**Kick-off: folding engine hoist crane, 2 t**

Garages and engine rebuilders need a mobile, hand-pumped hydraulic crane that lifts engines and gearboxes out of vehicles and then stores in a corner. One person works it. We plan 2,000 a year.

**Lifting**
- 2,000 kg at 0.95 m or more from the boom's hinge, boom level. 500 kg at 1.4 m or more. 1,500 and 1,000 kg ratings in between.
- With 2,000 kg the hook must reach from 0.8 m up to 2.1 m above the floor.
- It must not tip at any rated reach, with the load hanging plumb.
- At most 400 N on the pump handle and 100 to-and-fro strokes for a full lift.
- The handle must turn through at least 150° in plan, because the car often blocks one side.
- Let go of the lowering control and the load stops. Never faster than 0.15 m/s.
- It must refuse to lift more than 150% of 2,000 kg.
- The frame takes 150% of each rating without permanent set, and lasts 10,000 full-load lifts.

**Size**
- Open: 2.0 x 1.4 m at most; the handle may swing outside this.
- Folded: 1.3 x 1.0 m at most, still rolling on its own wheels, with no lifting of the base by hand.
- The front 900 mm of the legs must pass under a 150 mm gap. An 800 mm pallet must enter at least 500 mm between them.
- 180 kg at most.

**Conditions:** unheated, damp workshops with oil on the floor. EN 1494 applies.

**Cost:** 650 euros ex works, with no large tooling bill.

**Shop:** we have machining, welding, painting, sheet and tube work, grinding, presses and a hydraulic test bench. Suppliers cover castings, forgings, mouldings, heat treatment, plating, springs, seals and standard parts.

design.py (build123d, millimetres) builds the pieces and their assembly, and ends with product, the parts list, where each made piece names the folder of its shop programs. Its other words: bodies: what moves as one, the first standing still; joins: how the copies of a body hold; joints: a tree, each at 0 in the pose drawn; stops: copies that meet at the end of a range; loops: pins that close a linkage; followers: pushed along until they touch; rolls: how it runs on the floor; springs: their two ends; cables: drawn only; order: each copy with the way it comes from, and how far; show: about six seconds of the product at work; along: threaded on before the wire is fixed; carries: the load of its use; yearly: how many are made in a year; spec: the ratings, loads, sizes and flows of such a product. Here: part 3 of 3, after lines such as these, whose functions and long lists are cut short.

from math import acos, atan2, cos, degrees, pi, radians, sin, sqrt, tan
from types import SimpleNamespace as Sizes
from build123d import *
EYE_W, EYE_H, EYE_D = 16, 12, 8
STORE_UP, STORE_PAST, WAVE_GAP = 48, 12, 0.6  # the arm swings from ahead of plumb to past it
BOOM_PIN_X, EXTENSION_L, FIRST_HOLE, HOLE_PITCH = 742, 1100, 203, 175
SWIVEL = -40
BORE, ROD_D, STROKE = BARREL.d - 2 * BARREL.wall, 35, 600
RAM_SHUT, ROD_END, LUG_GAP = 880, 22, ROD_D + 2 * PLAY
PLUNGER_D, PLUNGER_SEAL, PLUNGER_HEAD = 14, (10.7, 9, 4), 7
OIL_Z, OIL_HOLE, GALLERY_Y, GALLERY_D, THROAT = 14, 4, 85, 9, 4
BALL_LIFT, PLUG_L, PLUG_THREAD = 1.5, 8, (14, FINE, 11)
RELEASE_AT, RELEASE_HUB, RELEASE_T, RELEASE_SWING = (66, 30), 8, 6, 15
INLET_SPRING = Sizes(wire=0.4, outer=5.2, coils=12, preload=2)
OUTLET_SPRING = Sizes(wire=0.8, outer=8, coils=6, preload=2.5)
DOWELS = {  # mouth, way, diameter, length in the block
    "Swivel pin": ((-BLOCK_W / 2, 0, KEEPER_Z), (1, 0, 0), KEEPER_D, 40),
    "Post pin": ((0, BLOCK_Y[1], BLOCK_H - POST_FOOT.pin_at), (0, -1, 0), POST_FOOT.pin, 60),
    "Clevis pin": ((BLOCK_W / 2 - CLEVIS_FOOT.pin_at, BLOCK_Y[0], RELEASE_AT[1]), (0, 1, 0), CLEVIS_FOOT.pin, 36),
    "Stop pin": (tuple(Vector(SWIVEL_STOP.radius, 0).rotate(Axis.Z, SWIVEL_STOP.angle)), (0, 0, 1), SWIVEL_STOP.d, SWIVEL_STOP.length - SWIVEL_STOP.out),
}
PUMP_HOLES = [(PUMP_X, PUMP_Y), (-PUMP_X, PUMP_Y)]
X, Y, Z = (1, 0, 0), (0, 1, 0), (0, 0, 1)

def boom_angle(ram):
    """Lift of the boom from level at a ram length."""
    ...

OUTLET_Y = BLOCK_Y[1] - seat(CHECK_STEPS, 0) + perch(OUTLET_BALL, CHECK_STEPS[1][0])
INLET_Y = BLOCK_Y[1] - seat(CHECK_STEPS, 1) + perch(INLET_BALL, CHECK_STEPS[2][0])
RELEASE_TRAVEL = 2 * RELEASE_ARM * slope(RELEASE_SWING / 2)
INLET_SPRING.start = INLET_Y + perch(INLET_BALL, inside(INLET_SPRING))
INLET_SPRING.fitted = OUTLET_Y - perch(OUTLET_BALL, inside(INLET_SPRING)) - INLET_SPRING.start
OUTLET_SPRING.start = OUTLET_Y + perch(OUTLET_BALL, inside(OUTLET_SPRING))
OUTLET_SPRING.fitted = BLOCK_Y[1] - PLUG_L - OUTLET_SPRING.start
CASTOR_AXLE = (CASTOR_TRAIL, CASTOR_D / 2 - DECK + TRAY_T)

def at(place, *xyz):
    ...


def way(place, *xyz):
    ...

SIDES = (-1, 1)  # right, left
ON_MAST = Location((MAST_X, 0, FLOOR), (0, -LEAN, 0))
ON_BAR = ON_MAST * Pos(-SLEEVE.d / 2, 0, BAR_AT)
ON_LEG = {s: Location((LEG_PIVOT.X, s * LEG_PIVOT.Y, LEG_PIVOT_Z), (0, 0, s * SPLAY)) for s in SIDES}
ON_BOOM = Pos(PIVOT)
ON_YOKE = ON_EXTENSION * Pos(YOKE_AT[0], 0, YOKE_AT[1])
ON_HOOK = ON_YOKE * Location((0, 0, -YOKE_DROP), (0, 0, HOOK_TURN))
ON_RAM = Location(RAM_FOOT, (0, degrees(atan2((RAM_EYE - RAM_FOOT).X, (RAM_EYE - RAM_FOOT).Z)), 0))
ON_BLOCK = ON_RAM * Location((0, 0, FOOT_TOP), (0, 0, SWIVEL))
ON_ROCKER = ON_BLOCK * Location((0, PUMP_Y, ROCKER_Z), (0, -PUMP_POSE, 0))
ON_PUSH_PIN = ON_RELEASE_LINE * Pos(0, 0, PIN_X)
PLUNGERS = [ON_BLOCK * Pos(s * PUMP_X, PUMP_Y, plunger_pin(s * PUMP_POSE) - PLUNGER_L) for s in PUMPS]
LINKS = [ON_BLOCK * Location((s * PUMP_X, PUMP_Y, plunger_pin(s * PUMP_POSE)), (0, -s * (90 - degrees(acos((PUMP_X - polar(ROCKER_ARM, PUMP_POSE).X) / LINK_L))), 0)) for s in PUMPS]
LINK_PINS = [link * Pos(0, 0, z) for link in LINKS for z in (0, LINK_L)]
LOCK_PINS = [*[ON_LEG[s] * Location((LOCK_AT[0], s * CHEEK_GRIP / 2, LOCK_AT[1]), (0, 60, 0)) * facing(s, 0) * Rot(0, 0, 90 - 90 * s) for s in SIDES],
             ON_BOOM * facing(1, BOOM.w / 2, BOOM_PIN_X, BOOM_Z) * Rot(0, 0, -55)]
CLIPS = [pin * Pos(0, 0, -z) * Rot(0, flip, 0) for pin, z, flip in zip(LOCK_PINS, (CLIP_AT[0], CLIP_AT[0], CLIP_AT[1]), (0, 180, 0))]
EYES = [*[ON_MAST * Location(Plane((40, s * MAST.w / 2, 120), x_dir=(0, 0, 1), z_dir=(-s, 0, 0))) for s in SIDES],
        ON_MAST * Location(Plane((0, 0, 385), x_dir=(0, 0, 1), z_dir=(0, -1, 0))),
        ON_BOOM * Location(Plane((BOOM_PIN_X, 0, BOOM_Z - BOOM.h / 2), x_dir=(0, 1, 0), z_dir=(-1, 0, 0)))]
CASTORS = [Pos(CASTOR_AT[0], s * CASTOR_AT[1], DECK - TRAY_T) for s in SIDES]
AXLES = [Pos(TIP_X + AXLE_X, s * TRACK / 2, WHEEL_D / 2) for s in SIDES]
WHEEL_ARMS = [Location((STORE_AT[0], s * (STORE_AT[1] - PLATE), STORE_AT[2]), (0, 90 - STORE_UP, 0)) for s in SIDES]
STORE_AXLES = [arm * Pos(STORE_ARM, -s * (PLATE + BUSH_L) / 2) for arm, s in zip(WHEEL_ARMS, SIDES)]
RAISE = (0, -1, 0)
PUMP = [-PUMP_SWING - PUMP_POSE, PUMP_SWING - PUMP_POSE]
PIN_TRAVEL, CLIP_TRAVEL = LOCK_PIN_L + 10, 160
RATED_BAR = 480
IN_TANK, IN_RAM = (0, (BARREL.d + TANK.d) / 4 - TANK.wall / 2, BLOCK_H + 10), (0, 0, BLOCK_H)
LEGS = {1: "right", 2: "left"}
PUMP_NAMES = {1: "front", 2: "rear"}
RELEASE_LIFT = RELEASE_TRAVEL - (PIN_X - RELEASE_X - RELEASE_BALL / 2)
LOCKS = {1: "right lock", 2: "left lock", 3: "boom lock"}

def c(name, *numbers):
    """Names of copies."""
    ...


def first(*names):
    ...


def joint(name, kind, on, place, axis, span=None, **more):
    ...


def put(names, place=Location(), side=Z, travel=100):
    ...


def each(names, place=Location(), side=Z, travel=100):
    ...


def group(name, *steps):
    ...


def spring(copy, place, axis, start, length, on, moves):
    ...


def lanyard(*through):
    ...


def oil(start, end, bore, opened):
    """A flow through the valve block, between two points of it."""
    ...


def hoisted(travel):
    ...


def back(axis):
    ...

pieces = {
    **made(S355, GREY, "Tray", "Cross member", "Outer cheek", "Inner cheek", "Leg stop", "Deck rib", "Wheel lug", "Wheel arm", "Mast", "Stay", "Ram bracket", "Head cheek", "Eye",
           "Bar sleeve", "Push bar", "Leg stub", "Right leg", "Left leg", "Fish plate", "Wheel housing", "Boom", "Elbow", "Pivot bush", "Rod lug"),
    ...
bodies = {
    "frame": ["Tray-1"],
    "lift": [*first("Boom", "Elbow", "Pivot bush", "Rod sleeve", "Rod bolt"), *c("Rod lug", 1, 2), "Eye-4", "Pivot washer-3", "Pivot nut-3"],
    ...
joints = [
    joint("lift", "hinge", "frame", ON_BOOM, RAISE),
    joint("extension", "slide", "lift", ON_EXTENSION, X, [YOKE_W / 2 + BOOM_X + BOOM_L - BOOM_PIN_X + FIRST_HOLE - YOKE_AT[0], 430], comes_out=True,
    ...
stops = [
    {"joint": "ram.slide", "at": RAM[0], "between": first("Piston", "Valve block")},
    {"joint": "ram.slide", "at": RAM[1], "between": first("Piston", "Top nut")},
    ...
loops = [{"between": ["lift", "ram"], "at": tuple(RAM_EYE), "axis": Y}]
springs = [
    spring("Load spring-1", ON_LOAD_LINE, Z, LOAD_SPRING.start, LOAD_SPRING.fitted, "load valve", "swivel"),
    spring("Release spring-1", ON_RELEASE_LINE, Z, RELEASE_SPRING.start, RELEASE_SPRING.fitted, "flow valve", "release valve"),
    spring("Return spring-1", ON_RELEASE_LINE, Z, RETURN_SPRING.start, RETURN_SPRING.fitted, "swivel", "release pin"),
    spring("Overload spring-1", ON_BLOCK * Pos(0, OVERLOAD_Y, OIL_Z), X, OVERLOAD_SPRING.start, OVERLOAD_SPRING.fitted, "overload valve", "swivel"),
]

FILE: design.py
cables = [
    lanyard(("lift", EYES[3], (0, EYE_H, 0), (0, 0, -1)), ("lift", ON_BOOM, (790, -51, 102), X), ("lift", ON_BOOM, (818, -51, 160), (-0.3, 0, 1)),
            ("lift", ON_BOOM, (755, -51, 208), (-1, 0, 0)), ("boom lock clip", CLIPS[2], (-7, -31, 0), (0, -1, 0))),
    lanyard(("lift", EYES[3], (0, EYE_H, 0), Z), ("lift", ON_BOOM, (725, 20, 40), X), ("lift", ON_BOOM, (790, 55, 110), Z), ("boom lock", LOCK_PINS[2], (0, 10, 1), (0, -1, 0))),
]

# All seams are MAG welded before coating
joins = [[a, b, "weld"] for a, others in {
    "Tray-1": [*first("Cross member", "Mast"), *c("Outer cheek", 1, 2), *c("Inner cheek", 1, 2), *c("Wheel lug", 1, 2), *c("Stay", 1, 2), *c("Deck rib", 1, 2)],
    **{f"Leg stop-{n}": [f"Inner cheek-{n}", f"Outer cheek-{n}"] for n in LEGS},
    "Cross member-1": ["Mast-1", *c("Inner cheek", 1, 2), *c("Wheel lug", 1, 2)],
    "Mast-1": ["Bar sleeve-1", *c("Stay", 1, 2), *c("Ram bracket", 1, 2), *c("Head cheek", 1, 2), *c("Eye", 1, 2, 3)],
    "Boom-1": ["Elbow-1", "Eye-4", *c("Rod lug", 1, 2)],
    "Elbow-1": ["Pivot bush-1", *c("Rod lug", 1, 2)],
    "Leg stub-1": ["Right leg-1", *c("Fish plate", 1, 2)], "Right leg-1": ["Wheel housing-1", *c("Fish plate", 1, 2)],
    "Leg stub-2": ["Left leg-1", *c("Fish plate", 3, 4)], "Left leg-1": ["Wheel housing-2", *c("Fish plate", 3, 4)],
    "Yoke bridge-1": c("Yoke strap", 1, 2),
    "Rocker web-1": ["Socket-1"]}.items() for b in others]
joins += [[*first(a, b), "press"] for a, b in (
    ("Lever grip", "Pump lever"), ("Lever plug", "Pump lever"), ("Release grip", "Release lever"), ("Filler plug", "Reservoir"),
    ("Pull pin", "Socket"), ("Lever pin", "Release clevis"), ("Hook pin", "Hook"), *[(dowel, "Valve block") for dowel in DOWELS])]
joins += [[strainer, "Valve block-1", "press"] for strainer in c("Strainer", 1, 2)]
joins += [[*pair, "press"] for pair in zip(c("Needle bearing", 1, 2, 3, 4), c("Front wheel", 1, 2) + c("Storage wheel", 1, 2))]
# Threadlocker, where the swivel or a hand could undo a thread
joins += [[*first(a, b), "glue"] for a, b in (("Piston", "Rod"), ("Top nut", "Pressure tube"), ("Pressure tube", "Valve block"), ("Ball cage", "Valve block"))]
joins += [[knob, pin, "glue"] for knob, pin in zip(c("Knob", 1, 2, 3, 4, 5), c("Lock pin", 1, 2, 3) + c("Yoke pin", 1, 1))]
joins += [[grip, "Push bar-1", "press"] for grip in c("Bar grip", 1, 2)]

for (n, name), s in zip(LEGS.items(), SIDES):
    leg, arm = f"{name} leg", f"{name} wheel arm"
    bodies[leg] = [f"{leg.capitalize()}-1", *c("Fish plate", 2 * n - 1, 2 * n), *[f"{p}-{n}" for p in ("Leg stub", "Wheel housing", "Axle bush", "Axle bolt", "Axle nut")]]
    bodies.update({f"{name} wheel": [f"Front wheel-{n}", f"Needle bearing-{n}"], f"{name} storage wheel": [f"Storage wheel-{n}", f"Needle bearing-{n + 2}"],
                   arm: [f"Wheel arm-{n}", f"Axle washer-{n}", f"Wheel washer-{n}", *[f"Axle {p}-{n + 2}" for p in ("bush", "bolt", "nut")]],
                   f"{name} castor": c("Castor fork", n), f"{name} castor wheel": c("Castor wheel", n)})
    joints += [
        joint(leg, "hinge", "frame", ON_LEG[s], RAISE, [0, 90], after={"swivel": -SWIVEL, "ram.turn": SWIVEL, f"{name} lock clip": CLIP_TRAVEL, f"{name} lock": PIN_TRAVEL},
              holds_by=[f"Lock pin-{n}", f"Leg stub-{n}"]),
        joint(f"{name} wheel", "hinge", leg, AXLES[n - 1], Y),
        joint(arm, "hinge", "frame", WHEEL_ARMS[n - 1], Y, [0, STORE_UP + STORE_PAST], holds_by=[f"Wave washer-{n}", f"Wheel arm-{n}"]),
        joint(f"{name} storage wheel", "hinge", arm, STORE_AXLES[n - 1], Y),
        joint(f"{name} castor", "hinge", "frame", CASTORS[n - 1], Z),
        joint(f"{name} castor wheel", "hinge", f"{name} castor", CASTORS[n - 1] * Pos(CASTOR_AXLE[0], 0, CASTOR_AXLE[1]), Y)]
    stops += [{"joint": leg, "at": end, "between": [f"Leg stub-{n}", stop]} for end, stop in ((0, "Tray-1"), (90, f"Leg stop-{n}"))]
    stops += [{"joint": arm, "at": end, "between": [f"Axle washer-{n}", f"Wheel lug-{n}"]} for end in (0, STORE_UP + STORE_PAST)]
    eye = ("frame", EYES[n - 1], (0, EYE_H, 0), (0, 0, -s))
    cables += [
        lanyard(eye, ("frame", ON_LEG[s], (-45, s * 42, 100), (0.5, s * 0.3, -0.5)), ("frame", ON_LEG[s], (70, s * 45, -26), X), (f"{name} lock", LOCK_PINS[n - 1], (5 * s, 8.7, 1), (-0.5 * s, -0.87, 0))),
        lanyard(eye, ("frame", ON_LEG[s], (70, -s * 44, 100), X), (f"{name} lock clip", CLIPS[n - 1], (-7, -31, 0), Y))]

for n, name in LOCKS.items():
    bodies.update({name: [f"{p}-{n}" for p in ("Lock pin", "Pin washer", "Knob")], f"{name} clip": c("R clip", n)})
    joints += [
        joint(name, "slide", "lift" if n == 3 else "frame", LOCK_PINS[n - 1], Z, [0, PIN_TRAVEL], comes_out=True, after={f"{name} clip": CLIP_TRAVEL},
              holds_by=[f"R clip-{n}", "Boom-1" if n == 3 else f"Inner cheek-{n}"]),
        joint(f"{name} clip", "slide", name, CLIPS[n - 1], (0, -1, 0), [0, CLIP_TRAVEL], comes_out=True, holds_by=[f"R clip-{n}", f"Lock pin-{n}"])]

for (n, name), (x, _) in zip(PUMP_NAMES.items(), PUMP_HOLES):
    line, pair = ON_BLOCK * Pos(x, 0, OIL_Z), (2 * n - 1, 2 * n)
    bodies.update({f"{name} link": [*c("Link", *pair), *c("Link pin", *pair), *c("E-clip", *pair)],
                   f"{name} plunger": [f"{p}-{n}" for p in ("Plunger", "Plunger O-ring", "Plunger back-up ring")],
                   f"{name} inlet": c("Inlet ball", n), f"{name} outlet": c("Outlet ball", n)})
    joints += [
        joint(f"{name} link", "hinge", "pump", LINK_PINS[2 * n - 1], Y),
        joint(f"{name} plunger", "slide", "swivel", PLUNGERS[n - 1], Z),
        joint(f"{name} inlet", "slide", "swivel", line * Pos(0, INLET_Y), Y, [0, BALL_LIFT], holds_by="load"),
        joint(f"{name} outlet", "slide", "swivel", line * Pos(0, OUTLET_Y), Y, [0, BALL_LIFT], holds_by="load")]
    loops += [{"between": [f"{name} link", f"{name} plunger"], "at": at(LINKS[n - 1]), "axis": way(ON_BLOCK, *Y)}]
    springs += [spring(f"Inlet spring-{n}", line, Y, INLET_SPRING.start, INLET_SPRING.fitted, f"{name} inlet", f"{name} outlet"),
                spring(f"Outlet spring-{n}", line, Y, OUTLET_SPRING.start, OUTLET_SPRING.fitted, f"{name} outlet", "swivel")]


def leg_steps(n, s):
    leg, arm, inward = f"{LEGS[n]} leg", f"{LEGS[n]} wheel arm", (0, -s, 0)
    return [group(leg, put(f"Leg stub-{n}"), put(f"{leg.capitalize()}-1", ON_LEG[s], X), put(f"Wheel housing-{n}", side=X),
                  put(f"Fish plate-{2 * n - 1}", ON_LEG[s], back(Y)), put(f"Fish plate-{2 * n}", ON_LEG[s], Y),
                  group(f"{LEGS[n]} wheel", put(f"Front wheel-{n}"), *each([f"Needle bearing-{n}", f"Axle bush-{n}"], side=Y)), put(f"@{LEGS[n]} wheel", side=back(Z), travel=130),
                  put(f"Axle bolt-{n}", side=(0, s, 0)), put(f"Axle nut-{n}", side=(0, -s, 0), travel=30), put(f"Leg sleeve-{n}", ON_LEG[s], Y)),
            put(f"@{leg}", travel=200), put(f"Leg bolt-{n}", ON_LEG[s], (0, s, 0)), put(f"Leg nut-{n}", ON_LEG[s], (0, -s, 0), 30), *lock_steps(n),
            group(arm, put(f"Storage wheel-{n}"), *each([f"Needle bearing-{n + 2}", f"Axle bush-{n + 2}", f"Wheel washer-{n}", f"Axle bolt-{n + 2}"], side=inward),
                  *each([f"Wheel arm-{n}", f"Axle washer-{n}", f"Axle nut-{n + 2}"], side=back(inward))),
            *each([f"@{arm}", f"Wave washer-{n}", f"Arm bolt-{n}"], side=inward, travel=50), put(f"Arm nut-{n}", side=back(inward), travel=25),
            put([f"Castor {p}-{n}" for p in ("plate", "fork", "wheel")], side=back(Z)),
            {"put": c("Castor bolt", 4 * n - 3, 4 * n - 2), "path": [(0, 0, 30), (-100, 0, 0)]}, put(c("Castor bolt", 4 * n - 1, 4 * n), travel=30),
            put(c("Castor nut", *range(4 * n - 3, 4 * n + 1)), side=back(Z), travel=16)]


def lock_steps(n):
    pin = LOCK_PINS[n - 1]
    return [group(LOCKS[n], put(f"Lock pin-{n}"), put(f"Pin washer-{n}", pin), put(f"Knob-{n}", pin)), put(f"@{LOCKS[n]}", pin), put(f"R clip-{n}", CLIPS[n - 1], (0, -1, 0), 60)]


def pump_steps(n):
    return [put(f"Barrel seal-{n}", ON_BLOCK), put(f"Pump barrel-{n}", ON_BLOCK),
            *each([f"{p}-{n}" for p in ("Inlet ball", "Inlet spring", "Outlet ball", "Outlet spring", "Valve plug")], ON_BLOCK, Y),
            group(f"plunger {n}", put(f"Plunger-{n}"), *each([f"Plunger back-up ring-{n}", f"Plunger O-ring-{n}"], ON_BLOCK, back(Z), 20)), put(f"@plunger {n}", ON_BLOCK)]


order = [
    put("Tray-1"), put("Cross member-1"),
    group("mast", put("Mast-1"), *[put(f"{p}-{n}", side=(0, s, 0)) for p in ("Ram bracket", "Head cheek", "Eye") for n, s in zip((1, 2), SIDES)],
          *each(["Eye-3", "Bar sleeve-1"], side=back(X))),
    put("@mast", ON_MAST, travel=150), put(c("Stay", 1, 2), side=back(X), travel=300), put(c("Inner cheek", 1, 2), travel=200), put(c("Wheel lug", 1, 2)), put(c("Outer cheek", 1, 2), travel=200),
    put(c("Leg stop", 1, 2)), put(c("Deck rib", 1, 2), side=back(Z), travel=120),
    *leg_steps(1, -1), *leg_steps(2, 1),
    put("Push bar-1", side=Y, travel=500), put("Bar bolt-1", ON_BAR, travel=60), put("Nut M6-1", ON_BAR, back(Z), 20),
    put("Bar grip-1", side=back(Y), travel=140), put("Bar grip-2", side=Y, travel=140),
    group("ram unit", put("Valve block-1"), *each(first("Stop pin", "Ram foot"), ON_BLOCK, back(Z)), put("Swivel pin-1", ON_BLOCK, back(X)),
          put("Gallery plug-1", ON_BLOCK, X), put("Gallery plug-2", ON_BLOCK, Y), *pump_steps(1), *pump_steps(2),
          put("Rocker post-1", ON_BLOCK), put("Post pin-1", ON_BLOCK, Y),  # after the barrels, which so have room for a socket
          *each(first("Load ball", "Load spring", "Ball cage") + c("Strainer", 1, 2), ON_BLOCK),
          *each(first("Release ball", "Release spring", "Flow spool") + ["Valve plug-3"], ON_BLOCK, back(X)),
          group("overload valve", put("Overload housing-1"), *each(first("Housing seal", "Adjuster ball", "Overload spring", "Poppet"), ON_BLOCK, back(X))),
          *each(["@overload valve", *first("Adjusting screw", "Cap seal", "Tamper cap")], ON_BLOCK, X),
          group("push pin", put("Release pin-1"), put("E-clip-6", ON_PUSH_PIN, back(X), 12), *each(first("Spring washer", "Return spring", "Release O-ring"), ON_BLOCK, back(X), 60)),
          *each(["@push pin", *first("Release clevis", "Release lever")], ON_BLOCK, X),
          put(first("Clevis pin", "Lever pin"), ON_BLOCK, back(Y), 40), put("Release grip-1", ON_BLOCK, travel=110),
          *each(first("Tube seal", "Reservoir gasket", "Pressure tube"), ON_BLOCK), put("Reservoir-1", ON_BLOCK, travel=700),
          group("rod", put("Rod-1"),  # the nut goes on over the rod's lead-in, so that its seals don't cross the eye
                group("top nut", put("Top nut-1"), put("Nut O-ring-1", ON_BLOCK, back(Z), 20), *each(first("Rod O-ring", "Rod guide ring", "Wiper"), ON_BLOCK, travel=30)),
                put("@top nut", ON_BLOCK, back(Z), 300),
                group("piston", put("Piston-1"), *each(first("Piston back-up ring", "Piston seal", "Piston guide ring"), ON_BLOCK, back(Z), 35)), put("@piston", ON_BLOCK, back(Z))),
          put("@rod", ON_BLOCK, travel=300), put("Filler plug-1", ON_BLOCK, back(Y), 20), put(first("Pivot sleeve", "Rod sleeve"), side=back(Y)),
          group("rocker", put("Rocker web-1"), put("Socket-1", ON_ROCKER), put("Pump lever-1", ON_ROCKER, X), put("Pull pin-1", ON_BLOCK, Y),
                put("Lever grip-1", ON_ROCKER, X, 120), put("Lever plug-1", ON_ROCKER, back(X), 20)), put("@rocker", ON_BLOCK, travel=50),
          put("Rocker pin-1", ON_BLOCK, Y, 40), put(c("Link", 1, 2), ON_BLOCK, X, 50), put(c("Link", 3, 4), ON_BLOCK, back(X), 50),
          put(c("Link pin", 1, 2, 3, 4), ON_BLOCK, Y, 40),
          *[put(f"E-clip-{n}", pin, back(X), 12) for n, pin in enumerate([*LINK_PINS, ON_ROCKER], 1)]),
    put("@ram unit", ON_RAM, travel=60),
    group("boom", put("Boom-1"), put("Elbow-1", side=back(Z)), put("Pivot bush-1", side=Y), put([*c("Rod lug", 1, 2), "Eye-4"], side=back(Z)),
          put("Pivot sleeve-2", side=Y)),
    put("@boom", travel=200),
    put([*c("Pivot bolt", 1, 2), "Rod bolt-1"], side=Y, travel=120), put(c("Pivot washer", 1, 2, 3), side=back(Y), travel=40), put(c("Pivot nut", 1, 2, 3), side=back(Y), travel=40),
    put("Extension-1", side=X, travel=430), *lock_steps(3),
    group("yoke", put("Yoke bridge-1"), put("Yoke strap-1", side=back(Y)), put("Yoke strap-2", side=Y), put(first("Hook", "Hook latch"), side=back(Z)), *each(first("Hook washer", "Hook nut")),
          put("Hook pin-1", ON_HOOK, Y, 25)),
    put("Yoke sleeve-1", side=Y), put("@yoke", side=back(Z)), put("Yoke pin-1", side=Y, travel=150),
    *[put(f"{p}-{n + k}", side=(0, s, 0), travel=50) for p, k in (("Yoke nut", 0), ("Knob", 3)) for n, s in zip((1, 2), SIDES)],
]

product = {
    "name": "Folding 2 t workshop crane",
    "yearly": 2000,
    "pieces": pieces,
    "bodies": bodies,
    "joins": joins,
    "joints": joints,
    "stops": stops,
    "loops": loops,
    "followers": [{"joint": "release pin", "between": first("Release pin", "Release lever"), "toward": -1},
                  {"joint": "release valve", "between": first("Release ball", "Release pin"), "toward": -1}],
    "rolls": {"along": X, "wheels": [[f"{name} {kind}", f"{piece}-{n}"] for n, name in LEGS.items() for kind, piece in (("wheel", "Front wheel"), ("castor wheel", "Castor wheel"))]},
    "springs": springs,
    "cables": cables,
    "order": order,
    "show": [
        {"move": {"release": RELEASE_SWING}, "seconds": 0.4},
        {"move": hoisted(-160), "seconds": 1.4},
        {"move": {"release": 0}, "seconds": 0.3},
        *[{"move": {"pump": PUMP[k % 2], **hoisted(55 * k - 105)}, "seconds": 0.6} for k in range(6)],
    ],
    "carries": [{"on": ["Hook-1"], "newtons": 4905}],  # 500 kg, the rating at this, the longest reach
    "spec": {
        "size": [1845, 1220, None],
        "grams": 170000,
        "work": [{"drive": "pump", "by": "arm", "out": "front plunger", "travel": 31, "newtons": RATED_BAR / 10 * pi * PLUNGER_D**2 / 4},
                 {"drive": "ram.slide", "by": "fluid", "out": "lift", "travel": boom_angle(RAM_SHUT + STROKE) - boom_angle(RAM_SHUT)}],
        "loads": [{"in": "Pressure tube-1", "bar": RATED_BAR},
                  {"on": "Extension-1", "newtons": 19620, "way": back(Z), "at": at(ON_YOKE, -3 * HOLE_PITCH, 0, 0)},
                  {"joint": "pump", "newtons": 400}, {"joint": "release", "newtons": 150}],
        "flows": [*[oil(IN_TANK, IN_RAM, 2, {f"{name} inlet": BALL_LIFT, f"{name} outlet": BALL_LIFT, "load valve": BALL_LIFT}) for name in PUMP_NAMES.values()],
                  oil(IN_RAM, IN_TANK, 1, {"release": RELEASE_SWING, "release pin": RELEASE_TRAVEL, "release valve": RELEASE_LIFT})],
    },
}
